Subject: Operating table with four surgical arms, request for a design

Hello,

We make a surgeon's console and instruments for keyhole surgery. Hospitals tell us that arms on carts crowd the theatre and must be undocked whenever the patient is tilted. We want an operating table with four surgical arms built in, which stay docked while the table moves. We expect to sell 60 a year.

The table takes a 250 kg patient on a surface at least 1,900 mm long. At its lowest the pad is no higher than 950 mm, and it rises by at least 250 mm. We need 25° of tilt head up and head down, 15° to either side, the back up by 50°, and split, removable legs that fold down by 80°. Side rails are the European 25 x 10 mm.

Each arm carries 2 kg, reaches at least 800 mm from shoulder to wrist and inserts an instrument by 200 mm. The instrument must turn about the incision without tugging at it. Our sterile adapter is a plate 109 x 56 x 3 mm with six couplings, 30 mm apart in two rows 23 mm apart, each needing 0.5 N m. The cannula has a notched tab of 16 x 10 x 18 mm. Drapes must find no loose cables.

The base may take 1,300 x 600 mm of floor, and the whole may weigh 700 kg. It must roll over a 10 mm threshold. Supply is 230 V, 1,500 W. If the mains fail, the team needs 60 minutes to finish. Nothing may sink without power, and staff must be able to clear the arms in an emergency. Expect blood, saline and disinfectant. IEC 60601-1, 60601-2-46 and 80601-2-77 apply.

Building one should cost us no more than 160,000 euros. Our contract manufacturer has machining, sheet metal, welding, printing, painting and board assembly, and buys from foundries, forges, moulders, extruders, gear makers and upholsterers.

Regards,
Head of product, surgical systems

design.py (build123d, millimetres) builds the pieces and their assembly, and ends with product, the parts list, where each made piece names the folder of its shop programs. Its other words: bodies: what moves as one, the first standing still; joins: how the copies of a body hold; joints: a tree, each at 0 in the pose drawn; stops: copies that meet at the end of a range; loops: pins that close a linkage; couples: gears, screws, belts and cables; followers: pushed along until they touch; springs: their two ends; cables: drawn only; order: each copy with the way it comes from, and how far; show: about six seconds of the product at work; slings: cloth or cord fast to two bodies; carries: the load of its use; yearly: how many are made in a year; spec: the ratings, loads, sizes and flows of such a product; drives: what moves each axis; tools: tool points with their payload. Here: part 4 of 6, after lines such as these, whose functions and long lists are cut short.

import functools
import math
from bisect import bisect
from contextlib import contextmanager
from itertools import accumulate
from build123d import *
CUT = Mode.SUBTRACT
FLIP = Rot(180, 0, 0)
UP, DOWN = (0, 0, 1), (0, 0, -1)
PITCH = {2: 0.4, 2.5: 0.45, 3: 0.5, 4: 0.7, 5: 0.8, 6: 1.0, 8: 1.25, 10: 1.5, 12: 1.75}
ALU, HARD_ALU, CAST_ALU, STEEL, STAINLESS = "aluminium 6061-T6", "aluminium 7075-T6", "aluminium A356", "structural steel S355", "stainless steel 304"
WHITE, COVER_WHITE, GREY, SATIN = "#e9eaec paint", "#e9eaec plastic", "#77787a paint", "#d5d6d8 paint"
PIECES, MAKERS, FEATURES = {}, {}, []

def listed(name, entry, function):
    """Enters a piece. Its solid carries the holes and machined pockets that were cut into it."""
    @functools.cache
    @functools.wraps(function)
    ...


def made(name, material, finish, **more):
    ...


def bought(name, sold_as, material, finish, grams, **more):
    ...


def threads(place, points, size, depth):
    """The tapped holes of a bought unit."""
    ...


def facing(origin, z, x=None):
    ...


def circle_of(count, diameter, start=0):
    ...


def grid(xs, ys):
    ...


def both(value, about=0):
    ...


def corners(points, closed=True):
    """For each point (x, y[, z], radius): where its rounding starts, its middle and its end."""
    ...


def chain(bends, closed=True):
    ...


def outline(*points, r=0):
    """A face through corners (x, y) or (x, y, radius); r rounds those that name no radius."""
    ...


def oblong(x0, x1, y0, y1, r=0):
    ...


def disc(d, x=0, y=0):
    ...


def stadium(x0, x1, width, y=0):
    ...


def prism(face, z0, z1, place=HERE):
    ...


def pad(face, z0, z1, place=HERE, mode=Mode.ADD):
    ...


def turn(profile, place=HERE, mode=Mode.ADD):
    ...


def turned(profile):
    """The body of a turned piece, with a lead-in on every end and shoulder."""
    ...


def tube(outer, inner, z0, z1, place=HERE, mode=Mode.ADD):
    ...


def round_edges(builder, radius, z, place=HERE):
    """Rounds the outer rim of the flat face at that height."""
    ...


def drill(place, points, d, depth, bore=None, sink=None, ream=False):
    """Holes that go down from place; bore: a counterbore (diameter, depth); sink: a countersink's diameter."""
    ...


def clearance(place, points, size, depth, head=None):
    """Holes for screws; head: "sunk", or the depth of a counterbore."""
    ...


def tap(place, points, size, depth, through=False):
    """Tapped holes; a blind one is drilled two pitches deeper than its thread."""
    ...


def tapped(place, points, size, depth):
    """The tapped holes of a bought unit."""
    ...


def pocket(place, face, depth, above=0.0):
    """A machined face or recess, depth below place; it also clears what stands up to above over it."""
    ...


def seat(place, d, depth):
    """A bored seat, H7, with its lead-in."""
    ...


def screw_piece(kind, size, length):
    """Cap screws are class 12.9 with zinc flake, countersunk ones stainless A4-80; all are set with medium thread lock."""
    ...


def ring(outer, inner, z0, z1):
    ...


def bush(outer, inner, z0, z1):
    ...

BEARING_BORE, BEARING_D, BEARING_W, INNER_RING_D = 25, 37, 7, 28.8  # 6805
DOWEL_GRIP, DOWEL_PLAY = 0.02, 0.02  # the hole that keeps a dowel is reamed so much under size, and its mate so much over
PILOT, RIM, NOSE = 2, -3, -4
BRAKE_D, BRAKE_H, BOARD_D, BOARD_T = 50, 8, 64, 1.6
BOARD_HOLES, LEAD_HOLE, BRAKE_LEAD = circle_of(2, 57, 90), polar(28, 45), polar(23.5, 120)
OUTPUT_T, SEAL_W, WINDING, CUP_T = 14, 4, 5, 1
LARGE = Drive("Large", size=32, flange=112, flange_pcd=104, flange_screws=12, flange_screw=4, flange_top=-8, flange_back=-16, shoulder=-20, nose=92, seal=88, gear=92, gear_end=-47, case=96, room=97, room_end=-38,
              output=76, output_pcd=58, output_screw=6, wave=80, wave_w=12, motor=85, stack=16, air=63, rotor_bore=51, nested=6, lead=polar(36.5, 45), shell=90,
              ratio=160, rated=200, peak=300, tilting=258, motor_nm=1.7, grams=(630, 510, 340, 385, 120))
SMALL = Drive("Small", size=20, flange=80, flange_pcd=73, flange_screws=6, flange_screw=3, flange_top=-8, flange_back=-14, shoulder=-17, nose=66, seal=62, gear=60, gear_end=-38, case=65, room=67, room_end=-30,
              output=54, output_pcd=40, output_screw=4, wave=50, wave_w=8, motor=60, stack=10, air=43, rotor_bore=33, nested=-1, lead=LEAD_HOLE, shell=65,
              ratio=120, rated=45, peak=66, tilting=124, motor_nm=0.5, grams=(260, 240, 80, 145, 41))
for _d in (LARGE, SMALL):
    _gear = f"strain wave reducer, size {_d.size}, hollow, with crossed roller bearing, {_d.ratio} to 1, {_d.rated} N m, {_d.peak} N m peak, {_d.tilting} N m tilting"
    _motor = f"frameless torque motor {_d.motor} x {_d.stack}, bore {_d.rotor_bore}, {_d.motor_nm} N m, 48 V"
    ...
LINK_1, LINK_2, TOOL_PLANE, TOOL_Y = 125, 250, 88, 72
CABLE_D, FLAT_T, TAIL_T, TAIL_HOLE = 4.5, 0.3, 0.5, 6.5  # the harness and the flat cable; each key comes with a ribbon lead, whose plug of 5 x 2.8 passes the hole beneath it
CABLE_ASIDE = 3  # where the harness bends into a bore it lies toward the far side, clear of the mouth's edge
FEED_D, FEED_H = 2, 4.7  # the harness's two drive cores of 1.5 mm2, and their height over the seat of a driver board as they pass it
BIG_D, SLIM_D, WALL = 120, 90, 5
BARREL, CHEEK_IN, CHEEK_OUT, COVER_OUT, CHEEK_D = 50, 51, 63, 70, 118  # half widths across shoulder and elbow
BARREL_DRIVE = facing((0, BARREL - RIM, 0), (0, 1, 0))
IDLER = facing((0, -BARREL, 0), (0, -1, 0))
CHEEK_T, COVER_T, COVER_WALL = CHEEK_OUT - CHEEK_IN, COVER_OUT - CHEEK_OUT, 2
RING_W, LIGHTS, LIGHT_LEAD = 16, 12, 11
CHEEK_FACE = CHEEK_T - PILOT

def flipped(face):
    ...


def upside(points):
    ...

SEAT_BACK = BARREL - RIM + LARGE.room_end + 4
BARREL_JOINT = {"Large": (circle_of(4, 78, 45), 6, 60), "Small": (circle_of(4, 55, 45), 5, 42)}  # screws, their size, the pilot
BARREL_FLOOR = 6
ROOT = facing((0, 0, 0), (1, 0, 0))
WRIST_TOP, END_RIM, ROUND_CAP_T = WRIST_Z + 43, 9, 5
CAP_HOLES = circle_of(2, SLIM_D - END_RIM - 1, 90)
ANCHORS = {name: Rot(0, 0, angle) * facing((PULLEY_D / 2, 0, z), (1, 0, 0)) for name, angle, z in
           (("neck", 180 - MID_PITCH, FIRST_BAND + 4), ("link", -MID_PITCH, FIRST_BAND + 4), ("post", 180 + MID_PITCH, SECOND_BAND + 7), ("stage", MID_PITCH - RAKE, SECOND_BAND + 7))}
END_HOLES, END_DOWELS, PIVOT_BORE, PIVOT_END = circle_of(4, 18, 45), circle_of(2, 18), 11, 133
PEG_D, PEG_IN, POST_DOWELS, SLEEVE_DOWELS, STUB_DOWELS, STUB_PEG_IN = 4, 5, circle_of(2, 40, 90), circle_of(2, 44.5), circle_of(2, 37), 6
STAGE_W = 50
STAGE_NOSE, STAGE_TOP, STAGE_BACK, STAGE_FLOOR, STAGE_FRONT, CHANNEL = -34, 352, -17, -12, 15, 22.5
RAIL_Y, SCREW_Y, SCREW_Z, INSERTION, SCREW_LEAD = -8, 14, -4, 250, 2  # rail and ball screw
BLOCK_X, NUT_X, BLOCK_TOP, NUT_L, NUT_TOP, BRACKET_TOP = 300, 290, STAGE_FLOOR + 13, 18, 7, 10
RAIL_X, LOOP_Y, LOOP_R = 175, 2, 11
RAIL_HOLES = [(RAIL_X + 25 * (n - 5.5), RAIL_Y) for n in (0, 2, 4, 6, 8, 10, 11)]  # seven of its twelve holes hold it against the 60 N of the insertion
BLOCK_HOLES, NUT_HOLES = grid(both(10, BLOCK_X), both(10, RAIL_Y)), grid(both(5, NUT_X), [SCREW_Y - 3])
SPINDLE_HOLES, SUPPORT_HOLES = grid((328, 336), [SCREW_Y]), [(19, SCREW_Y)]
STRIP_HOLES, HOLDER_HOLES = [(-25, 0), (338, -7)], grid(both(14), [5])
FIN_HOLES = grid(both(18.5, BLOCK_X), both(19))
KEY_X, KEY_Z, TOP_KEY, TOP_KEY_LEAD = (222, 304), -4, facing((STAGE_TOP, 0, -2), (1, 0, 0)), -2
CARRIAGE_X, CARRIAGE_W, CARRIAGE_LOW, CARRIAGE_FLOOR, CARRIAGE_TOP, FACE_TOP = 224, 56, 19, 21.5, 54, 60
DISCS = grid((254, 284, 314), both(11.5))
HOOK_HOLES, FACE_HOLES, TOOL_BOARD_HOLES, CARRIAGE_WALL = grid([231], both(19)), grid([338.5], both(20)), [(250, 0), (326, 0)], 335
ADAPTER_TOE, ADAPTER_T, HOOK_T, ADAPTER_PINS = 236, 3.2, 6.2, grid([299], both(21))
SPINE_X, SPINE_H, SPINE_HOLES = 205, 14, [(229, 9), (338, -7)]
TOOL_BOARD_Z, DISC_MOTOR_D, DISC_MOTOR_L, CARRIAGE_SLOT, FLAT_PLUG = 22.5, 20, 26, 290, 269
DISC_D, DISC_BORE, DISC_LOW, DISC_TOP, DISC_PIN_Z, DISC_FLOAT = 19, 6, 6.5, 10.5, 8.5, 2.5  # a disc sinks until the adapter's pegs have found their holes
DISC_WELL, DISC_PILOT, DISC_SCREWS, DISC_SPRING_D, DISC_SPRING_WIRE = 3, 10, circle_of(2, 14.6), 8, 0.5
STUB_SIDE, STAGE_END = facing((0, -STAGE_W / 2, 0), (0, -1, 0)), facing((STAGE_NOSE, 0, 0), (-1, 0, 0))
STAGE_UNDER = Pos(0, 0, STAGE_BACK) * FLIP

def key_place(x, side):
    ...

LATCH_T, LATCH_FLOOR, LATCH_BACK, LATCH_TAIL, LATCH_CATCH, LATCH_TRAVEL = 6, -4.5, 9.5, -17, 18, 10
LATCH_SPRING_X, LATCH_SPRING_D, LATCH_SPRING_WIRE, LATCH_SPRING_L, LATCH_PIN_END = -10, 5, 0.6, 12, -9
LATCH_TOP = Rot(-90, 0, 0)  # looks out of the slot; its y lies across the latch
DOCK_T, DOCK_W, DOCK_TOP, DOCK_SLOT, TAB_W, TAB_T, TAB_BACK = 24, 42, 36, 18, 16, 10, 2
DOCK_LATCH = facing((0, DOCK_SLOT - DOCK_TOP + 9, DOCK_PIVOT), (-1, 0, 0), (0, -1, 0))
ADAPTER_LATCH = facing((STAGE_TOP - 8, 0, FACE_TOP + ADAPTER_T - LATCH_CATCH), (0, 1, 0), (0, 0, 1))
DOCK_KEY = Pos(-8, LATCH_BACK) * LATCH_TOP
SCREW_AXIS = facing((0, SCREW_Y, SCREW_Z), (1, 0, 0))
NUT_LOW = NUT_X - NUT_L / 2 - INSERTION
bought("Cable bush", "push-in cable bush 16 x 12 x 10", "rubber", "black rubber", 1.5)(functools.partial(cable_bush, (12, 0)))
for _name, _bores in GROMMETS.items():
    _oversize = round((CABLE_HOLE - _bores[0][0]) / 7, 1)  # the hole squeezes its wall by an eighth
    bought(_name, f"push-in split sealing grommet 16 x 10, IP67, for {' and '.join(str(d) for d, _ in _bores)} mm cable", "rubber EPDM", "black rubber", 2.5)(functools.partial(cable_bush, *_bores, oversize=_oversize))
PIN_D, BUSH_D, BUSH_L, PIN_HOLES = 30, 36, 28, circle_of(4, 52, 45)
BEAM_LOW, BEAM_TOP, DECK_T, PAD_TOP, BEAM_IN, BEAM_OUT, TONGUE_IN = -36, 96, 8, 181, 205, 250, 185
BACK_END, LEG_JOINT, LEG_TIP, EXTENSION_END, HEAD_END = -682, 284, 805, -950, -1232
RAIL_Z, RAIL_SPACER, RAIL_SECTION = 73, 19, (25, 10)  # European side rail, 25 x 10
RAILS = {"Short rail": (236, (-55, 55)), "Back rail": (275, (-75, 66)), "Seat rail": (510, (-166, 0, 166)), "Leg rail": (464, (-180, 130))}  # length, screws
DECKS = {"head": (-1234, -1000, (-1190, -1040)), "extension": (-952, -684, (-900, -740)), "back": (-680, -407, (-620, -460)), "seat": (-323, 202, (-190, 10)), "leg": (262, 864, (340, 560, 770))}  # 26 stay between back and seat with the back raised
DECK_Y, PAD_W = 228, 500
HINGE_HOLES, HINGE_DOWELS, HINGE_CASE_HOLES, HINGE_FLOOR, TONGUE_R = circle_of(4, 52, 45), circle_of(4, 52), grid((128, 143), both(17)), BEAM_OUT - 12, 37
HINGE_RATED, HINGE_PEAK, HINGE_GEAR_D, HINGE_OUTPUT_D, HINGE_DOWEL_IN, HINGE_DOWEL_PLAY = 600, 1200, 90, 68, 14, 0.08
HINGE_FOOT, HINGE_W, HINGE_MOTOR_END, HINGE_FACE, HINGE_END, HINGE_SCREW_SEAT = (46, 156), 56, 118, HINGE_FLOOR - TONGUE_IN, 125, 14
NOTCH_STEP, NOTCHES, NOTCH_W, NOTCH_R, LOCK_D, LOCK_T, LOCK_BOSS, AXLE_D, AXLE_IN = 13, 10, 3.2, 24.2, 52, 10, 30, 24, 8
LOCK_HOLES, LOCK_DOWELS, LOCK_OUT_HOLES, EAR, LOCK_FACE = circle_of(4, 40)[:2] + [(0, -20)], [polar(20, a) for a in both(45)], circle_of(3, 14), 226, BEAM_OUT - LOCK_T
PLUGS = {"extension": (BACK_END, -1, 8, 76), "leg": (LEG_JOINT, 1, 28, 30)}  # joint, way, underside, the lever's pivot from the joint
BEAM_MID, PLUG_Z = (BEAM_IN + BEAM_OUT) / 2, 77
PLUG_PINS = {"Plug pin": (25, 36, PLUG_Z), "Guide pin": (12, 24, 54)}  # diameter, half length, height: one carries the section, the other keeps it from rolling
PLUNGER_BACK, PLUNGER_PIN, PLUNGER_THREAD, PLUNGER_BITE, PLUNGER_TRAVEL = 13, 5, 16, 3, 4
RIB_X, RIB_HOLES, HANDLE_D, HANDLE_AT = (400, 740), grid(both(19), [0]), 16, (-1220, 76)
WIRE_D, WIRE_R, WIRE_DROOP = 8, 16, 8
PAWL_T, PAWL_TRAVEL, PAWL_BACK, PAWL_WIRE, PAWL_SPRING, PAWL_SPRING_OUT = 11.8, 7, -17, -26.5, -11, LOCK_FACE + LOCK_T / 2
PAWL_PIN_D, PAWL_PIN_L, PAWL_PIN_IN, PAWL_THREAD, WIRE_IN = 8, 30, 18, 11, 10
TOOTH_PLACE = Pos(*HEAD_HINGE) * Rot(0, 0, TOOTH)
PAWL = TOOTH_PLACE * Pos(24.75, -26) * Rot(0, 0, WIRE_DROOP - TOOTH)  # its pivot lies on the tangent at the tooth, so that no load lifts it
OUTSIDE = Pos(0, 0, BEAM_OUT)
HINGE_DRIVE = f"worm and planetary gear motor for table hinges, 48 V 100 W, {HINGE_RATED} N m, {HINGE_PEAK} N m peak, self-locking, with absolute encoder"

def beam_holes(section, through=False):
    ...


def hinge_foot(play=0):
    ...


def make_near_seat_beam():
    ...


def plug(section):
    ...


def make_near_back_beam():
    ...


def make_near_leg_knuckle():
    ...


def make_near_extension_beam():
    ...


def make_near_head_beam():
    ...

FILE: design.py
@made("Near leg beam", ALU, SATIN)
def make_near_leg_beam():
    with BuildPart() as beam:
        pad(outline((LEG_JOINT, 28, 2), (430, 28, 60), (LEG_TIP, 56, 6), (LEG_TIP, BEAM_TOP, 2), (LEG_JOINT, BEAM_TOP, 2)), BEAM_IN, BEAM_OUT)
        plug("leg")
        pocket(OUTSIDE, disc(120, LEG_JOINT + 68, PLUGS["leg"][2] - 46), BEAM_OUT - BEAM_MID)  # an arch for the finger, in which the lever lies
        beam_holes("leg")
        tap(Pos(0, 0, BEAM_IN) * FLIP, [(x + u, 13 - BEAM_TOP) for x in RIB_X for u, _ in RIB_HOLES], 6, 13)
    return beam.part


def mirrored(original, about):
    """The piece of the other hand, with its holes and pockets."""
    with BuildPart() as other:
        add(original)
        mirror(about=about, mode=Mode.REPLACE)
    for feature in original.features:
        plane = Plane(feature["place"])
        origin, z, x = (tuple(v - about.z_dir * 2 * v.dot(about.z_dir)) for v in (plane.origin, plane.z_dir, plane.x_dir))
        FEATURES.append({**feature, "place": facing(origin, z, x), **({"face": flipped(feature["face"])} if "face" in feature else {}), **({"rim": feature["rim"].mirror(about)} if "rim" in feature else {})})
    return other.part


@made("Far seat beam", ALU, SATIN)
def make_far_seat_beam():
    return mirrored(make_near_seat_beam(), Plane.XY)


@made("Far back beam", ALU, SATIN)
def make_far_back_beam():
    return mirrored(make_near_back_beam(), Plane.XY)


@made("Far leg knuckle", ALU, SATIN)
def make_far_leg_knuckle():
    return mirrored(make_near_leg_knuckle(), Plane.XY)


@made("Far extension beam", ALU, SATIN)
def make_far_extension_beam():
    return mirrored(make_near_extension_beam(), Plane.XY)


@made("Far head beam", ALU, SATIN)
def make_far_head_beam():
    return mirrored(make_near_head_beam(), Plane.XY)


@made("Far leg beam", ALU, SATIN)
def make_far_leg_beam():
    return mirrored(make_near_leg_beam(), Plane.XY)


@bought("Hinge drive", HINGE_DRIVE, "steel", "dark grey paint", 4800)
def make_hinge_drive():
    with BuildPart() as case:
        pad(hinge_foot(), 0, HINGE_FACE + 2)
        pad(oblong(0, HINGE_MOTOR_END, *both(HINGE_W / 2), 11), HINGE_FACE + 2, HINGE_END)
        tube(HINGE_GEAR_D, 0, HINGE_FACE + 2, HINGE_END)
        tube(HINGE_OUTPUT_D + 0.1, 0, HINGE_FACE, HINGE_FACE + 18, mode=CUT)
        clearance(Pos(0, 0, HINGE_FACE + 2), HINGE_CASE_HOLES, 6, HINGE_FACE + 2, HINGE_FACE + 2 - HINGE_SCREW_SEAT)
    return case.part


HINGE_FLANGE = Pos(0, 0, HINGE_FACE) * FLIP


@bought("Hinge drive output", HINGE_DRIVE, "steel", "bright steel", 720, threads=threads(HINGE_FLANGE, HINGE_HOLES, 8, 14))
def make_hinge_drive_output():
    end = HINGE_FLOOR - BEAM_IN - BUSH_L
    with BuildPart() as output:
        turn([(0, end), (PIN_D - 2, end), (PIN_D - 0.02, end + 1), (PIN_D - 0.02, HINGE_FACE), (HINGE_OUTPUT_D, HINGE_FACE), (HINGE_OUTPUT_D, HINGE_FACE + 18), (0, HINGE_FACE + 18)])
        tapped(HINGE_FLANGE, HINGE_HOLES, 8, 14)
        drill(HINGE_FLANGE, HINGE_DOWELS, 10 + HINGE_DOWEL_PLAY, HINGE_DOWEL_IN + 1, sink=11)
    return output.part


@made("Head lock", "stainless steel 420", "stainless steel")
def make_head_lock():
    """Its notches lie alike above and below, so that one shape serves both sides."""
    top = Pos(0, 0, LOCK_T)
    with BuildPart() as lock:
        turned([(AXLE_D + 0.02, EAR - LOCK_FACE), (LOCK_BOSS - 0.04, EAR - LOCK_FACE), (LOCK_BOSS - 0.04, 0), (LOCK_D, 0), (LOCK_D, LOCK_T), (AXLE_D + 0.02, LOCK_T)])
        for k in range(NOTCHES):
            pocket(top * Rot(0, 0, 180 + NOTCH_STEP * (k - (NOTCHES - 1) / 2)), stadium(NOTCH_R, LOCK_D / 2 + 3, NOTCH_W), LOCK_T + 0.3)
        clearance(top, LOCK_HOLES, 4, LOCK_T, "sunk")
        drill(top, LOCK_DOWELS, 5 + DOWEL_PLAY, LOCK_T, ream=True)
    return lock.part


@made("Head axle", "brass C360", "brass")
def make_head_axle():
    end = EAR - 2 - AXLE_IN - BEAM_OUT
    with BuildPart() as axle:
        turned([(0, end), (AXLE_D - 0.04, end), (AXLE_D - 0.04, 0.1), (27, 0.1), (27, 9), (21, 12), (0, 12)])
        tap(Pos(0, 0, end) * FLIP, LOCK_OUT_HOLES, 5, 12)
    return axle.part


@made("Head pawl", "stainless steel 420", "stainless steel")
def make_head_pawl():
    tip, root, half = NOTCH_R - 0.65, LOCK_D / 2 + 2, NOTCH_W / 2 - 0.15
    front = [(*point(PAWL.inverse() * TOOTH_PLACE, x, y)[:2], r) for x, y, r in ((root, 8, 2), (root, half, 1.3), (tip, half, 0), (tip, -half, 0), (root, -half, 1.3), (root, -6, 10))]
    with BuildPart() as pawl:
        pad(outline((PAWL_BACK, PAWL_WIRE - 6.5, 2), *front, (8.5, 8.5, 7.5), (-9, 8.5, 7), (PAWL_BACK, -4, 3)), 0, PAWL_T)
        drill(Pos(0, 0, PAWL_T), [(0, 0)], PAWL_PIN_D + 0.1, PAWL_T)
        drill(facing((PAWL_BACK, PAWL_WIRE, PAWL_T / 2), (-1, 0, 0)), [(0, 0)], WIRE_D + 0.1, WIRE_IN)  # the release handle is bonded in
    return pawl.part


@bought("Pawl screw", "shoulder screw 8 x 30, M6, ISO 7379, 12.9", "alloy steel 12.9", "blackened steel", 19, threads=[{"male": True, "d": 6, "pitch": PITCH[6], "from": [0, 0, 0], "to": [0, 0, -PAWL_THREAD]}])
def make_pawl_screw():
    top = PAWL_PIN_L + 5.5
    with BuildPart() as screw:
        turn([(0, -PAWL_THREAD), (6, -PAWL_THREAD), (6, 0), (PAWL_PIN_D - 0.02, 0), (PAWL_PIN_D - 0.02, PAWL_PIN_L), (13, PAWL_PIN_L), (13, top), (0, top)])
        pad(outline(*circle_of(6, 4.6)), top - 3.3, top, mode=CUT)
    return screw.part


@made("Head handle", STAINLESS, "#4b4c4e paint")
def make_head_handle():
    with BuildPart() as handle:
        tube(HANDLE_D, 0, *both(BEAM_IN))
        for end in (Pos(0, 0, BEAM_IN), Pos(0, 0, -BEAM_IN) * FLIP):
            tap(end, [(0, 0)], 6, 14)
    return handle.part


RELEASE_WIRE = [(-WIRE_IN, 0), (30, 0), (165, 40), (165, 110), (125, 110)]


@made("Release handle", "stainless spring steel 301", "stainless steel")
def make_release_handle():
    path = chain(list(corners([(Vector(*p), WIRE_R) for p in RELEASE_WIRE], closed=False)), closed=False)
    with BuildPart() as handle:
        sweep(Face(Wire.make_circle(WIRE_D / 2, Plane(path @ 0, z_dir=path % 0))), path)
    return handle.part


LEVER_T, SPRING_LOW, SPRING_L, SPRING_D, SPRING_WIRE = 8, 3, 23, 7, 1.1
LEVER_TRAVEL = {"extension": 9.0, "leg": 6.1}


def release_lever(reach, tail):
    """Its origin is the joint; the hook reaches into the beam behind it. tail: its corners from the pivot."""
    with BuildPart() as lever:
        pad(outline((-27, -2, 1), (reach + 8, -2, 20), *[(reach + x, z, r) for x, z, r in tail], (reach + 42, SPRING_LOW, 4), (reach + 12, SPRING_LOW, 3.2),
                    (reach + 6, 16, 4), (reach - 6, 16, 4), (reach - 11, 6, 3.2), (-14.2, 6), (-14.2, 10), (-18, 10), (-27, 3, 1)), *both(LEVER_T / 2))
        pad(disc(3.2, -12.6, 6), *both(LEVER_T / 2), mode=CUT)  # clears the corner of the hook
        drill(Pos(0, 0, LEVER_T / 2), [(reach, 9)], 5.1, LEVER_T)
    return lever.part


@made("Extension lever", HARD_ALU, "#d9a92f paint")
def make_extension_lever():
    return release_lever(PLUGS["extension"][3], [(74, -22, 3), (78, -30, 3), (88, -30, 3), (88, -16, 0)])


@made("Leg lever", HARD_ALU, "#d9a92f paint")
def make_leg_lever():
    """Its tail lies close under the beam, and stops on the roof of its slot."""
    return release_lever(PLUGS["leg"][3], [(50, -5, 4), (55, -11, 2), (64, -11, 2), (64, 11.2, 0), (54, 11.2, 2)])


@made("Lever spring", STAINLESS, "stainless steel")
def make_lever_spring():
    return ring(SPRING_D, SPRING_D - 2 * SPRING_WIRE, 0, SPRING_L)


CATCH = "index plunger M10, long pin 5, travel 4, with knob"
PLUNGER_TIP, PLUNGER_HEX = TONGUE_IN + PLUG_PINS["Guide pin"][0] / 2 - PLUNGER_BITE - BEAM_MID, 6


@bought("Plunger", CATCH, "stainless steel", "stainless steel", 9, threads=[{"male": True, "d": 10, "pitch": PITCH[10], "from": [0, 0, 0], "to": [0, 0, -PLUNGER_THREAD]}])
def make_plunger():
    with BuildPart() as case:
        pad(outline(*circle_of(6, 15)), 0, PLUNGER_HEX)
        tube(10, 0, -PLUNGER_THREAD, 0)
        turn([(0, -PLUNGER_THREAD), (7.6, -PLUNGER_THREAD), (7.6, 2 + PLUNGER_TRAVEL - PLUNGER_THREAD), (6.4, 2 + PLUNGER_TRAVEL - PLUNGER_THREAD), (6.4, 2), (4.06, 2), (4.06, PLUNGER_HEX), (0, PLUNGER_HEX)], mode=CUT)
    return case.part


@bought("Plunger pin", CATCH, "hardened stainless steel, nylon knob", "#d9a92f plastic", 11)
def make_plunger_pin():
    with BuildPart() as pin:
        turn([(0, PLUNGER_TIP), (PLUNGER_PIN - 1, PLUNGER_TIP), (PLUNGER_PIN, PLUNGER_TIP + 0.5), (PLUNGER_PIN, -PLUNGER_THREAD), (7.5, -PLUNGER_THREAD), (7.5, 2 - PLUNGER_THREAD), (4, 2 - PLUNGER_THREAD),
              (4, PLUNGER_HEX), (12, PLUNGER_HEX), (12, PLUNGER_HEX + 9, 2), (21, PLUNGER_HEX + 11, 1), (21, PLUNGER_HEX + 16, 2), (0, PLUNGER_HEX + 16)])
    return pin.part


bought("Plunger spring", CATCH, "stainless steel", "stainless steel", 0.5)(lambda: ring(6, 4.6, 2 - PLUNGER_THREAD, 2))
listed("Dowel 5x16", {"bought": "ISO2338 5x16"}, lambda: ring(5, 0, 0, 16))
listed("Dowel 5x40", {"bought": "ISO2338 5x40"}, lambda: ring(5, 0, 0, 40))


HUB_BOX, HUB_BOX_SIZE, HUB_BOX_HOLES = Pos(-130, 0, BEAM_TOP), (110, 130, 26), grid(both(45, -130), both(55))
SIDE_PUMP, SIDE_PUMP_SIZE, SIDE_PUMP_HOLES = Pos(-272, 0, BEAM_TOP), (70, 200, 52), grid(both(25, -272), both(85))
RESCUE_BATTERY, RESCUE_BATTERY_SIZE, RESCUE_BATTERY_HOLES = Pos(126, 0, BEAM_TOP), (64, 184, 42), grid(both(20, 126), both(80))  # over the foot cross member, between the leg drives


def under_seat(place, size, holes):
    length, width, height = size
    with BuildPart() as box:
        pad(oblong(*both(length / 2), *both(width / 2), 4), -height, 0, place)
        tapped(Pos(0, 0, BEAM_TOP), holes, 5, 10)
    return box.part


bought("Distribution box", "48 V distribution box, 40 A, with fused, keyed sockets (each arm's: 15 A contacts, fused at 12 A), a safety controller for four two-channel stops, a changeover to the rescue battery that any stop button wakes, and a standby motion controller with five CAN FD masters", "aluminium case", "dark grey paint", 420,
       threads=threads(Pos(0, 0, BEAM_TOP), HUB_BOX_HOLES, 5, 10))(lambda: under_seat(HUB_BOX, HUB_BOX_SIZE, HUB_BOX_HOLES))
bought("Side pump", "reversing hydraulic power pack, 48 V 100 W, 0.25 l/min, 160 bar, with sealed tank, relief valves and bus driver", "aluminium and steel", "aluminium", 2300,
       threads=threads(Pos(0, 0, BEAM_TOP), SIDE_PUMP_HOLES, 5, 10))(lambda: under_seat(SIDE_PUMP, SIDE_PUMP_SIZE, SIDE_PUMP_HOLES))
bought("Rescue battery", "LiFePO4 battery, 12 power cells 18650, 38.4 V 1.1 Ah, IP67, with protection, 10 A fuse and a 0.5 A charger, which runs from 46 V up", "aluminium case", "blue plastic", 900,
       threads=threads(Pos(0, 0, BEAM_TOP), RESCUE_BATTERY_HOLES, 5, 10))(lambda: under_seat(RESCUE_BATTERY, RESCUE_BATTERY_SIZE, RESCUE_BATTERY_HOLES))


@made("Leg rib", ALU, SATIN)
def make_leg_rib():
    with BuildPart() as rib:
        pad(outline((-27, 0), (27, 0), (27, 12, 2), (7, 12, 6), (7, 160, 5), (-7, 160, 5), (-7, 12, 6), (-27, 12, 2)), -13, 13)
        clearance(facing((0, 12, 0), (0, 1, 0)), RIB_HOLES, 6, 12)
    return rib.part


def side_rail(name):
    length, screws_at = RAILS[name]
    high, thick = RAIL_SECTION
    with BuildPart() as rail:
        pad(stadium(*both((length - high) / 2), high), 0, thick)
        clearance(Pos(0, 0, thick), grid(screws_at, [0]), 8, thick, "sunk")
    return rail.part


@made("Short rail", STAINLESS, "stainless steel")
def make_short_rail():
    return side_rail("Short rail")


@made("Back rail", STAINLESS, "stainless steel")
def make_back_rail():
    return side_rail("Back rail")


@made("Seat rail", STAINLESS, "stainless steel")
def make_seat_rail():
    return side_rail("Seat rail")


@made("Leg rail", STAINLESS, "stainless steel")
def make_leg_rail():
    return side_rail("Leg rail")


@made("Rail spacer", "stainless steel 303", "stainless steel")
def make_rail_spacer():
    return bush(18, 8.5, 0, RAIL_SPACER)


PADS = {"head": (-1238, -988), "extension": (-968, -680), "main": (-662, 231), "leg": (251, 868)}
LEG_GAP = 6


def leg_outline(start, end, inset):
    half = PAD_W / 2 - inset
    return outline((start, 112, 8), (start + 122, LEG_GAP + inset, 40), (end, LEG_GAP + inset, 14), (end, half, 14), (start, half, 8))


def notched(start, end, half, depth):
    return outline((start, -half, 10), (end, -half, 10), (end, -108, 12), (end - depth, -50, 50), (end - depth, 50, 50), (end, 108, 12), (end, half, 10), (start, half, 10))


def deck(section):
    start, end, screws_at = DECKS[section]
    half = PAD_W / 2 - 2
    shape = leg_outline(start, end, 2) if section == "leg" else oblong(start, end, -half, half, 8)
    if section == "seat":  # it is cut back over the hinge drives
        ear = [(end, half, 10), (end, BEAM_IN, 10), (end - 40, BEAM_IN, 10)]
        shape = outline((start, half, 10), *ear, *[(x, -y, r) for x, y, r in ear[::-1]], (start, -half, 10))
    with BuildPart() as plate:
        pad(shape, 0, DECK_T)
        clearance(Pos(0, 0, DECK_T), grid(screws_at, [DECK_Y] if section == "leg" else both(DECK_Y)) + (HUB_BOX_HOLES + SIDE_PUMP_HOLES + RESCUE_BATTERY_HOLES) * (section == "seat"), 5, DECK_T, "sunk")
    return plate.part


def cushion(section):
    """Its sizes include the seamless, antistatic polyurethane skin that is sprayed on all round."""
    start, end = PADS[section]
    shape = leg_outline(start, end, 0) if section == "leg" else notched(start, end, PAD_W / 2, 52) if section == "main" else oblong(start, end, *both(PAD_W / 2 - 8 * (section == "head")), 10)
    with BuildPart() as foam:
        pad(shape, 0, PAD_TOP - BEAM_TOP - DECK_T)
        round_edges(foam, 6, PAD_TOP - BEAM_TOP - DECK_T)
    return foam.part


LAMINATE, DECK_BLACK, PAD_BLACK = "phenolic laminate", "#1c1c1c plastic", "#1b1b1b rubber"


@made("Head deck", LAMINATE, DECK_BLACK)
def make_head_deck():
    return deck("head")


@made("Extension deck", LAMINATE, DECK_BLACK)
def make_extension_deck():
    return deck("extension")


@made("Back deck", LAMINATE, DECK_BLACK)
def make_back_deck():
    return deck("back")


@made("Seat deck", LAMINATE, DECK_BLACK)
def make_seat_deck():
    return deck("seat")


@made("Far leg deck", LAMINATE, DECK_BLACK)
def make_far_leg_deck():
    return deck("leg")


@made("Near leg deck", LAMINATE, DECK_BLACK)
def make_near_leg_deck():
    return mirrored(make_far_leg_deck(), Plane.XZ)


@made("Head pad", "foam", PAD_BLACK)
def make_head_pad():
    return cushion("head")


@made("Extension pad", "foam", PAD_BLACK)
def make_extension_pad():
    return cushion("extension")


@made("Main pad", "foam", PAD_BLACK)
def make_main_pad():
    return cushion("main")


@made("Far leg pad", "foam", PAD_BLACK)
def make_far_leg_pad():
    return cushion("leg")


@made("Near leg pad", "foam", PAD_BLACK)
def make_near_leg_pad():
    return mirrored(make_far_leg_pad(), Plane.XZ)


# ---------------------------------------------------------------- putting it together

PLACES, BODIES, ORDER = {}, {"base": []}, []
JOINS, JOINTS, COUPLES, FOLLOWERS, DRIVES, STOPS, LOOPS, SPRINGS, SLINGS, TOOLS, CABLES = ([] for _ in range(11))
OPEN = [ORDER]


def point(place, x=0, y=0, z=0):
    return [round(v, 4) for v in (place * Pos(x, y, z)).position]


def way(place, direction=UP):
    return [round(v, 7) for v in (place * Pos(*direction)).position - place.position]


def copy(piece, place, body):
    PLACES.setdefault(piece, []).append(place)
    name = f"{piece}-{len(PLACES[piece])}"
    BODIES.setdefault(body, []).append(name)
    return name


def step(names, place=None, direction=UP, travel=40, then=None, **more):
    """Copies come from that direction of place; with then, they arrive there sideways."""
    moves = {} if not OPEN[-1] or place is None else {"from": way(place, direction), "travel": travel}
    if moves and then:
        moves = {"path": [[v * travel for v in way(place, direction)], way(place, then)]}
    OPEN[-1].append({"put": names, **moves, **more})


def fit(piece, place, body, direction=UP, travel=40, join=None, to=None, then=None):
    name = copy(piece, place, body)
    step([name], place, direction, travel, then)
    if join:
        JOINS.append([name, to, join])
    return name


def fit_all(piece, places, body, direction=UP, travel=40, join=None, to=None):
    names = [copy(piece, place, body) for place in places]
    step(names, places[0], direction, travel)
    JOINS.extend([name, to, join] for name in names if join)
    return names


def screws(size, length, place, points, body, sunk=False, travel=None, out=None, pushed=None):
    """out: the way, in the product's frame, by which they reach the line of their holes; pushed: copies that are slid off them meanwhile."""
    names = fit_all(screw_piece("ISO10642" if sunk else "ISO4762", size, length), [place * Pos(x, y) for x, y in points], body, travel=travel or length + size)
    if pushed:
        OPEN[-1][-1]["aside"] = pushed
    if out:
        sideways(out)
    return names


def sideways(out):
    last = OPEN[-1][-1]
    travel = last.pop("travel")
    last["path"] = [[round(v * travel, 5) for v in last.pop("from")], list(out)]


@contextmanager
def aside(name, place, direction=UP, travel=100, then=None):
    """What is fitted inside is built on the bench, and then put as one."""
    OPEN.append([])
    yield
    ORDER.append({"group": name, "steps": OPEN.pop()})
    step([f"@{name}"], place, direction, travel, then)


def bearing(place, outer_body, seat, inner_body, direction=UP, kind="Bearing"):
    outer, inner = copy(f"{kind} outer ring", place, outer_body), copy(f"{kind} inner ring", place, inner_body)
    step([outer, inner], place, direction, 40)
    JOINS.append([outer, seat, "press"])
    return inner


def joint(name, on, moves, place, axis=UP, limits=None, posed=0, kind="hinge", **more):
    JOINTS.append({"name": name, "type": kind, "on": on, "moves": moves, "at": point(place), "axis": way(place, axis), **({"range": [round(v - posed, 3) for v in limits]} if limits else {}), **more})


def drive(name, by, rated, peak, speed, brake=True):
    DRIVES.append({"joint": name, "by": by, "rated": rated, "peak": peak, "speed": speed, "brake": brake})


def cable(d, *stations, finish="black rubber"):
    """Stations (body, place, x, y, z) are the corners of its way; it bends round them with three diameters' radius, or with one that follows z."""
    bends = list(corners([(Vector(point(*s[1:5])), s[5] if len(s) > 5 else 3.05 * d) for s in stations], closed=False))
    through = []
    for k, (start, middle, end) in enumerate(bends):
        arrives = (start - bends[k - 1][2]).normalized() if k else None
        leaves = (bends[k + 1][0] - end).normalized() if k < len(bends) - 1 else None
        marks = [(start, arrives or leaves)] if middle is None else [(start, arrives), (middle, (arrives + leaves).normalized()), (end, leaves)] if arrives.dot(leaves) < 0.8 else [(start, arrives), (end, leaves)]
        through += [[stations[k][0], [round(v, 3) for v in at], [round(v, 5) for v in heading]] for at, heading in marks]
    CABLES.append({"d": d, "finish": finish, "through": through})


def pair(d, *stations):
    """A red and a black lead, side by side in the stations' y."""
    for colour, aside_by in zip(("red", "black"), both(0.55 * d)):
        cable(d, *((body, place, x, y + aside_by, z) for body, place, x, y, z in stations), finish=f"{colour} plastic")


PLUG_H, FLAT, RIBBON = 4.1, "#c9873a plastic", "grey plastic"
MOTOR_PLUG, BRAKE_PLUG, LIGHT_PLUG, STOP_PLUG = (26.5, 4), (-18.5, 19), (-17.5, -20), (9, -25)  # on the driver board, in the cartridge's frame


class Cartridge:
    """A joint's drive, built on the bench and dropped into its seat."""

    def __init__(self, name, d, seat, holder, output, turned):
        self.name, self.d, self.seat, self.holder, self.output, self.turned, self.z = name, d, seat, holder, output, turned, d.board - PLUG_H
        rotor, size = f"{name} rotor", d.name
        with aside(f"{name} drive", seat, travel=6 - d.board):
            gear = [copy(f"{size} reducer housing", seat, holder), copy(f"{size} reducer output", output, turned), copy(f"{size} wave generator", seat, rotor)]
            step(gear)
            fit(f"{size} lip seal", seat, holder, UP, 15, "press", gear[0])
            sleeve = fit(f"{size} cable sleeve", output, turned, UP, 6 - d.rings, "glue", gear[1])
            with aside(f"{name} motor", seat, DOWN, 70):  # the shaft stands on the anvil while its bearing is pressed on
                shaft = fit(f"{size} rotor shaft", seat, rotor, join="glue", to=gear[2])
                magnets = fit(f"{size} rotor", seat, rotor, DOWN, 50, "glue", shaft)
                with aside(f"{name} motor housing", seat, DOWN, 70):
                    housing = fit(f"{size} motor housing", seat, holder)
                    shield = fit("End shield", seat * Pos(0, 0, d.wall), holder, DOWN, 25, "glue", housing)
                    inner = bearing(seat * Pos(0, 0, d.brake), holder, shield, rotor, DOWN)
                    coils = fit(f"{size} stator", seat, holder, UP, 50, "glue", housing)
                JOINS.append([inner, shaft, "press"])
            brake = [copy("Brake magnet", seat * Pos(0, 0, d.brake), holder), copy("Brake disc", seat * Pos(0, 0, d.brake), rotor)]
            step(brake, seat, DOWN, 20)
            JOINS.extend([[brake[0], shield, "glue"], [brake[1], shaft, "glue"]])
            fit("Motor encoder ring", seat * Pos(0, 0, d.rings), rotor, DOWN, 10, "glue", shaft)
            fit("Output encoder ring", output * Pos(0, 0, d.rings), turned, DOWN, 10, "glue", sleeve)
            board = seat * Pos(0, 0, d.board) * FLIP
            fit("Driver board", board, holder, UP, 10)
            screws(2.5, 6, board * Pos(0, 0, BOARD_T), BOARD_HOLES, holder)
        self.by, self.gear = [coils, magnets], gear
        for colour, (x, y) in zip(("red", "yellow", "blue"), circle_of(3, 1.3, 225)):
            phase = seat * Pos(x, y)
            cable(1.1, (holder, phase, *d.lead, d.stack_end - WINDING + 0.3), (holder, phase, *d.lead, self.z - y), (holder, phase, *MOTOR_PLUG, self.z - y), finish=f"{colour} plastic")
        pair(0.8, (holder, seat, *BRAKE_LEAD, d.brake - BRAKE_H), (holder, seat, *BRAKE_LEAD, self.z), (holder, seat, *BRAKE_PLUG, self.z))
        pair(FEED_D, *((*end[:4], d.board - FEED_H) for end in (self.plug(), self.sleeve()[0])))  # the arm's feed, past the board

    def bolt_in(self, **way_in):
        screws(self.d.flange_screw, 20 if self.d is LARGE else 16, self.seat * Pos(0, 0, self.d.flange_top), self.d.flange_holes, self.holder, **way_in)
        return self

    def bolt_on(self, height, length, travel=None, out=None):
        screws(self.d.output_screw, length, self.output * Pos(0, 0, height), self.d.output_holes, self.turned, travel=travel, out=out)

    def axis(self, on, moves, sense, limits, posed, speed):
        """sense: 1 if the joint counts anticlockwise about the cartridge's z."""
        joint(self.name, on, moves, self.seat, (0, 0, sense), limits, posed)
        joint(f"{self.name} rotor", self.holder, f"{self.name} rotor", self.seat)
        COUPLES.append({"follows": f"{self.name} rotor", "drive": self.name, "ratio": -self.d.ratio * sense * (1 if on == self.holder else -1), "between": [self.gear[2], self.gear[1]], "unit": True})
        drive(self.name, self.by, self.d.rated, self.d.peak, speed)

    def sleeve(self):
        """From the board's inner plug into the sleeve."""
        return [(self.holder, self.seat, -14, 0, self.z), (self.holder, self.seat, CABLE_ASIDE, 0, self.z)]

    def plug(self, x=-25, y=0):
        """The harness's outer plug, or another; each cartridge is turned in its seat until that one faces its cable."""
        return self.holder, self.seat, x, y, self.z


POSES = {1: (75, -28, 6, 11, 90, -69, -84, -98, 152), 2: (45, 14, 64, 6, 64, -92, -68, -166, 109), 3: (-50, 21, 65, -21, 65, 85, 69, -37, 145), 4: (-38, -4, 8, -13, 100, 73, 66, -75, 150)}
ROOTS = {1: (-1, 1, (31, 211)), 2: (1, 1, (-31, 149)), 3: (1, -1, (-149, 31)), 4: (-1, -1, (-211, -31))}  # end, side, range of A1


IDLER_CHEEK = facing((0, RIM - BARREL, 0), (0, -1, 0))


def yoke(name, joint_place, body, bolts, cover_holes, cartridge):
    """Closes a barrel, which comes on its idler cheek, between the two cheeks."""
    driven, idle = joint_place * BARREL_DRIVE, joint_place * IDLER_CHEEK
    screws(6, 16, idle * Pos(0, 0, CHEEK_FACE - 6), bolts, body)
    fit(f"{name} drive cheek", driven, body, UP, 20)
    screws(6, 16, driven * Pos(0, 0, CHEEK_FACE - 6), upside(bolts), body)
    cartridge.bolt_on(CHEEK_FACE - 6, 14)
    for place, kind, holes in ((driven, "drive ", upside(cover_holes)), (idle, "idler ", cover_holes)):
        fit(f"{name} {kind if name == 'Shoulder' else ''}cover", place * Pos(0, 0, CHEEK_FACE), body, UP, 15)
        screws(3, 12, place * Pos(0, 0, CHEEK_FACE + COVER_T), holes, body, sunk=True)


def barrel(name, kind, link, body, joint_place, parent, roll_piece, roll_seat, d, length, clocked):
    """A shoulder or elbow link with its idler cheek, drive and roll barrel. The cheek is pressed in first, while an anvil reaches the bearing through the drive's seat."""
    casting = fit(f"{kind} link", link, body)
    inner = bearing(link * IDLER * Pos(0, 0, -BEARING_W), body, casting, parent)
    JOINS.append([inner, fit(f"{kind} idler cheek", joint_place * IDLER_CHEEK, parent, UP, 25), "press"])
    cartridge = Cartridge(name, LARGE, link * BARREL_DRIVE * Rot(0, 0, clocked), body, joint_place * BARREL_DRIVE, parent).bolt_in()
    holes, size, _ = BARREL_JOINT[d.name]
    fit(roll_piece, roll_seat, body, UP, 20)
    screws(size, 20, roll_seat * Pos(0, 0, BARREL_FLOOR - length), holes, body, travel=length + 20)
    return cartridge

def lit(name, piece, place, body, cartridge):
    """A link with its ring of lights, whose leads run back through the sleeve to the cartridge's board."""
    link = fit(piece, place, body)
    fit(f"{name} lights", place * ROOT, body, DOWN, 20, "glue", link)
    fit(f"{name} light ring", place * ROOT, body, DOWN, 22, "glue", link)
    beside, (x, y) = CABLE_D / 2 + 1.5, LIGHT_PLUG
    for colour, lane, pole in zip(("red", "black"), both(0.55), ((x + 2, y), (x, y + 2))):  # the plug's two outer poles
        cable(1, (body, place, LIGHT_LEAD, lane, (CHEEK_D if name == "Upper arm" else SLIM_D) / 2 - 5), (body, place, LIGHT_LEAD, lane, beside), (cartridge.holder, place, cartridge.z, lane, beside), cartridge.plug(*pole), finish=f"{colour} plastic")
    return link


def round_cap(place, body):
    fit("Round cap", place, body, UP, 15)
    screws(3, 8, place * Pos(0, 0, ROUND_CAP_T - 0.5), CAP_HOLES, body, sunk=True)


bought("Stage plug", "keyed junction socket for harness, flat cable, motor and five keys, with two logic diodes, fused at 4 A, 18 x 10 x 18", "PA66", "black plastic", 3)(lambda: prism(oblong(-9, 9, 7, 17), STAGE_FLOOR, STAGE_FLOOR + 18))


def tool_latch(name, place, body, host):
    spring = fit("Latch spring", place * Pos(LATCH_SPRING_X, -LATCH_SPRING_L / 2) * LATCH_TOP, body, UP, 25)
    lever = fit("Tool latch", place, name, (0, 1, 0), 25)
    fit("Dowel 4x30", place * Pos(0, 0, LATCH_PIN_END), body, UP, 45, "press", host)
    joint(name, body, name, place, UP, (0, LATCH_TRAVEL))
    STOPS.extend({"joint": name, "at": at, "between": [lever, host]} for at in (0, LATCH_TRAVEL))
    SPRINGS.append({"copy": spring, "from": [body, point(place, LATCH_SPRING_X, -LATCH_SPRING_L / 2)], "to": [name, point(place, LATCH_SPRING_X, LATCH_SPRING_L / 2)]})
    return lever


def disc_drive(number, place, slider, outward_y):
    name, floating = f"disc {number}", f"disc float {number}"
    motor = [copy("Disc motor", place, slider), copy("Disc motor shaft", place, name)]
    step(motor, place, DOWN, 35)
    screws(2, 6, place * Pos(0, 0, FACE_TOP - CARRIAGE_TOP - DISC_WELL), DISC_SCREWS, slider, sunk=True)
    spring = fit("Disc spring", place, name, UP, 15)
    wheel = fit("Drive disc", place, floating, UP, 10)
    pin = fit("Dowel 2x16", place * facing((0, 0, DISC_PIN_Z), (0, outward_y, 0)) * Pos(0, 0, -8), floating, UP, 20, "press", wheel)
    joint(name, slider, name, place, UP, (-270, 270))
    joint(floating, name, floating, place * Pos(0, 0, DISC_PIN_Z), DOWN, (0, DISC_FLOAT), kind="slide")
    STOPS.extend({"joint": floating, "at": at, "between": [pin, motor[1]]} for at in (0, DISC_FLOAT))
    SPRINGS.append({"copy": spring, "from": [name, point(place)], "to": [floating, point(place, 0, 0, DISC_LOW)]})
    drive(name, motor, 0.5, 1.0, 360, brake=False)


def tool_drive(k, stage, body):
    slider, spindle = f"carriage {k}", f"spindle {k}"
    frame, under = fit("Stage", stage, body), stage * STAGE_UNDER
    for side in (1, -1):
        fit_all("Stage key", [stage * key_place(x, side) for x in KEY_X], body, UP, 10, "glue", frame)
    fit("Top key", stage * TOP_KEY, body, UP, 10, "glue", frame)
    unit = [copy("Spindle motor", stage, body), copy("Spindle support", stage, body), copy("Spindle", stage, spindle), copy("Spindle nut", stage, slider)]
    step(unit, stage, UP, 50)
    screws(3, 8, under, upside(SPINDLE_HOLES + SUPPORT_HOLES), body, sunk=True)
    guide = [copy("Stage rail", stage * Pos(RAIL_X, RAIL_Y, STAGE_FLOOR), body), copy("Stage block", stage * Pos(BLOCK_X, RAIL_Y, STAGE_FLOOR), slider)]
    step(guide, stage, UP, 35)
    screws(3, 8, stage * Pos(0, 0, STAGE_FLOOR + 3.5), RAIL_HOLES[:-2], body)
    screws(3, 8, stage * Pos(0, 0, STAGE_FLOOR + 3.5), RAIL_HOLES[-2:], body, pushed={guide[1]: [-60 * v for v in way(stage, (1, 0, 0))]})
    fit("Stage plug", stage, body, UP, 35, "glue", frame)
    fit("Carriage bracket", stage, slider, UP, 25)
    screws(3, 12, stage * Pos(0, 0, BRACKET_TOP), BLOCK_HOLES, slider, sunk=True)
    screws(3, 6, stage * Pos(0, 0, BRACKET_TOP), NUT_HOLES, slider, sunk=True)
    fit("Stage strip", stage * Pos(0, 0, STAGE_FRONT), body, UP, 15)
    screws(3, 8, stage * Pos(0, 0, STAGE_FRONT + 3), STRIP_HOLES, body, sunk=True)
    carriage = fit("Carriage", stage, slider, UP, 15)
    screws(2.5, 8, stage * Pos(0, 0, CARRIAGE_FLOOR), FIN_HOLES, slider, sunk=True)
    fit("Tool board", stage * Pos(0, 0, TOOL_BOARD_Z), slider, UP, 35)
    screws(2.5, 5, stage * Pos(0, 0, TOOL_BOARD_Z + BOARD_T), TOOL_BOARD_HOLES, slider)
    with aside(f"disc motors {k}", stage, UP, 30):
        face = fit("Carriage face", stage, slider)
        pegs(stage * Pos(0, 0, FACE_TOP), ADAPTER_PINS, slider, face, FACE_TOP - CARRIAGE_TOP)
        for n, (x, y) in enumerate(DISCS, 1):
            disc_drive(f"{k}.{n}", stage * Pos(x, y, CARRIAGE_TOP), slider, math.copysign(1, y))
            pair(1, (slider, stage, x, y, CARRIAGE_TOP - DISC_MOTOR_L), (slider, stage, x, y, TOOL_BOARD_Z + BOARD_T))
    screws(3, 12, stage * Pos(0, 0, FACE_TOP), FACE_HOLES, slider, sunk=True)
    fit("Adapter hook", stage * Pos(0, 0, FACE_TOP), slider, UP, 15)
    screws(3, 20, stage * Pos(0, 0, FACE_TOP + HOOK_T), HOOK_HOLES, slider, sunk=True)
    tool_latch(f"adapter latch {k}", stage * ADAPTER_LATCH, slider, carriage)
    spine = fit("Stage spine", under, body, UP, 15)
    screws(3, 8, under * Pos(0, 0, 4), upside(SPINE_HOLES), body)
    nose = stage * STAGE_END
    dock = fit("Cannula dock", nose, body, UP, 15)
    screws(4, 25, nose * Pos(0, 0, DOCK_T - 6.5), HOLDER_HOLES, body)
    lever = tool_latch(f"cannula latch {k}", nose * DOCK_LATCH, body, dock)
    fit("Dock key", nose * DOCK_LATCH * DOCK_KEY, f"cannula latch {k}", UP, 15, "glue", lever)
    name = f"insertion {k}"
    joint(name, body, slider, stage * Pos(BLOCK_X, RAIL_Y, STAGE_FLOOR + 4), (-1, 0, 0), (0, INSERTION), kind="slide")
    joint(spindle, body, spindle, stage * SCREW_AXIS * Pos(0, 0, BLOCK_X))
    COUPLES.append({"follows": spindle, "drive": name, "ratio": 360 / SCREW_LEAD, "between": [unit[2], unit[3]], "unit": True})
    STOPS.extend([{"joint": name, "at": 0, "between": [unit[3], unit[0]]}, {"joint": name, "at": INSERTION, "between": [unit[3], unit[1]]}])
    drive(name, [unit[0], unit[2]], 60, 120, 150)
    TOOLS.append({"on": face, "at": point(stage, DISCS[2][0], 0, TOOL_Y), "payload_kg": 2})
    # The flat cable, 12 cores and 6.5 wide, is bonded to the floor as far as its fold. From there it rolls between floor and strip, beside the rail, in a loop that travels half the stroke.
    floor, fold, over, loop = STAGE_FLOOR + 0.3, STAGE_FLOOR + 2.2, STAGE_FRONT - 2.7, NUT_LOW + INSERTION / 2 - 2 * LOOP_R
    entry = TOOL_BOARD_Z + BOARD_T + 1
    cable(FLAT_T, *((body, stage, *at) for at in ((6, 7, floor), (10, LOOP_Y, floor), (loop + 2 * LOOP_R, LOOP_Y, floor), (loop + 2 * LOOP_R, LOOP_Y, fold), (loop, LOOP_Y, fold, LOOP_R), (loop, LOOP_Y, over, LOOP_R))),
          *((slider, stage, *at) for at in ((CARRIAGE_SLOT, LOOP_Y, over), (CARRIAGE_SLOT, -18.5, over), (CARRIAGE_SLOT, -18.5, entry), (FLAT_PLUG, -18.5, entry), (FLAT_PLUG, -13, entry))), finish=FLAT)
    pair(1, (body, stage, 0, 12, 6), (body, stage, 0, 12, 12.5), (body, stage, 330, 12, 12.5), (body, stage, 330, 12, 4))
    wall = CHANNEL - 0.4

    def behind_the_loop(z):
        return [(29, -wall, z), (24, -17, z), (22.5, -10.5, z), (-6, -10.5, z), (-6, 7, z)]

    tails = [[(STAGE_TOP, TOP_KEY_LEAD, -2), (326.5, TOP_KEY_LEAD, -2), (326.5, -19, -8), (323.4, -wall, -8), *behind_the_loop(-8)]]
    for x, z in zip(KEY_X, (KEY_Z - 2, KEY_Z + 1)):
        tails.append([(x, STAGE_W / 2, KEY_Z), (x, wall, KEY_Z), (10.5, wall, z), (7, 17, z)])
        tails.append([(x, -STAGE_W / 2, KEY_Z), (x, -wall, KEY_Z), *behind_the_loop(z)])
    for tail in tails:
        cable(TAIL_T, *((body, stage, *at) for at in tail), finish=RIBBON)
    return frame


def band_stud(place, anchor, body):
    fit("Band stud", place * ANCHORS[anchor], body, UP, 6)


def pegs(place, points, body, host, depth=PEG_IN):
    """Dowels pressed into the face at place."""
    fit_all("Dowel 4x10", [place * Pos(x, y, -depth) for x, y in points], body, UP, 15, "press", host)


def cup_pulley(place, anchor, body, pivot):
    pegs(place * Pos(0, 0, PIVOT_END), END_DOWELS, body, pivot)
    with aside(f"pulley of the {body}", place, UP, 25):
        pulley = fit("Cup pulley", place, body)
        band_stud(place, anchor, body)
    screws(3, 10, place * Pos(0, 0, PIVOT_END + 5), END_HOLES, body, sunk=True)
    return pulley
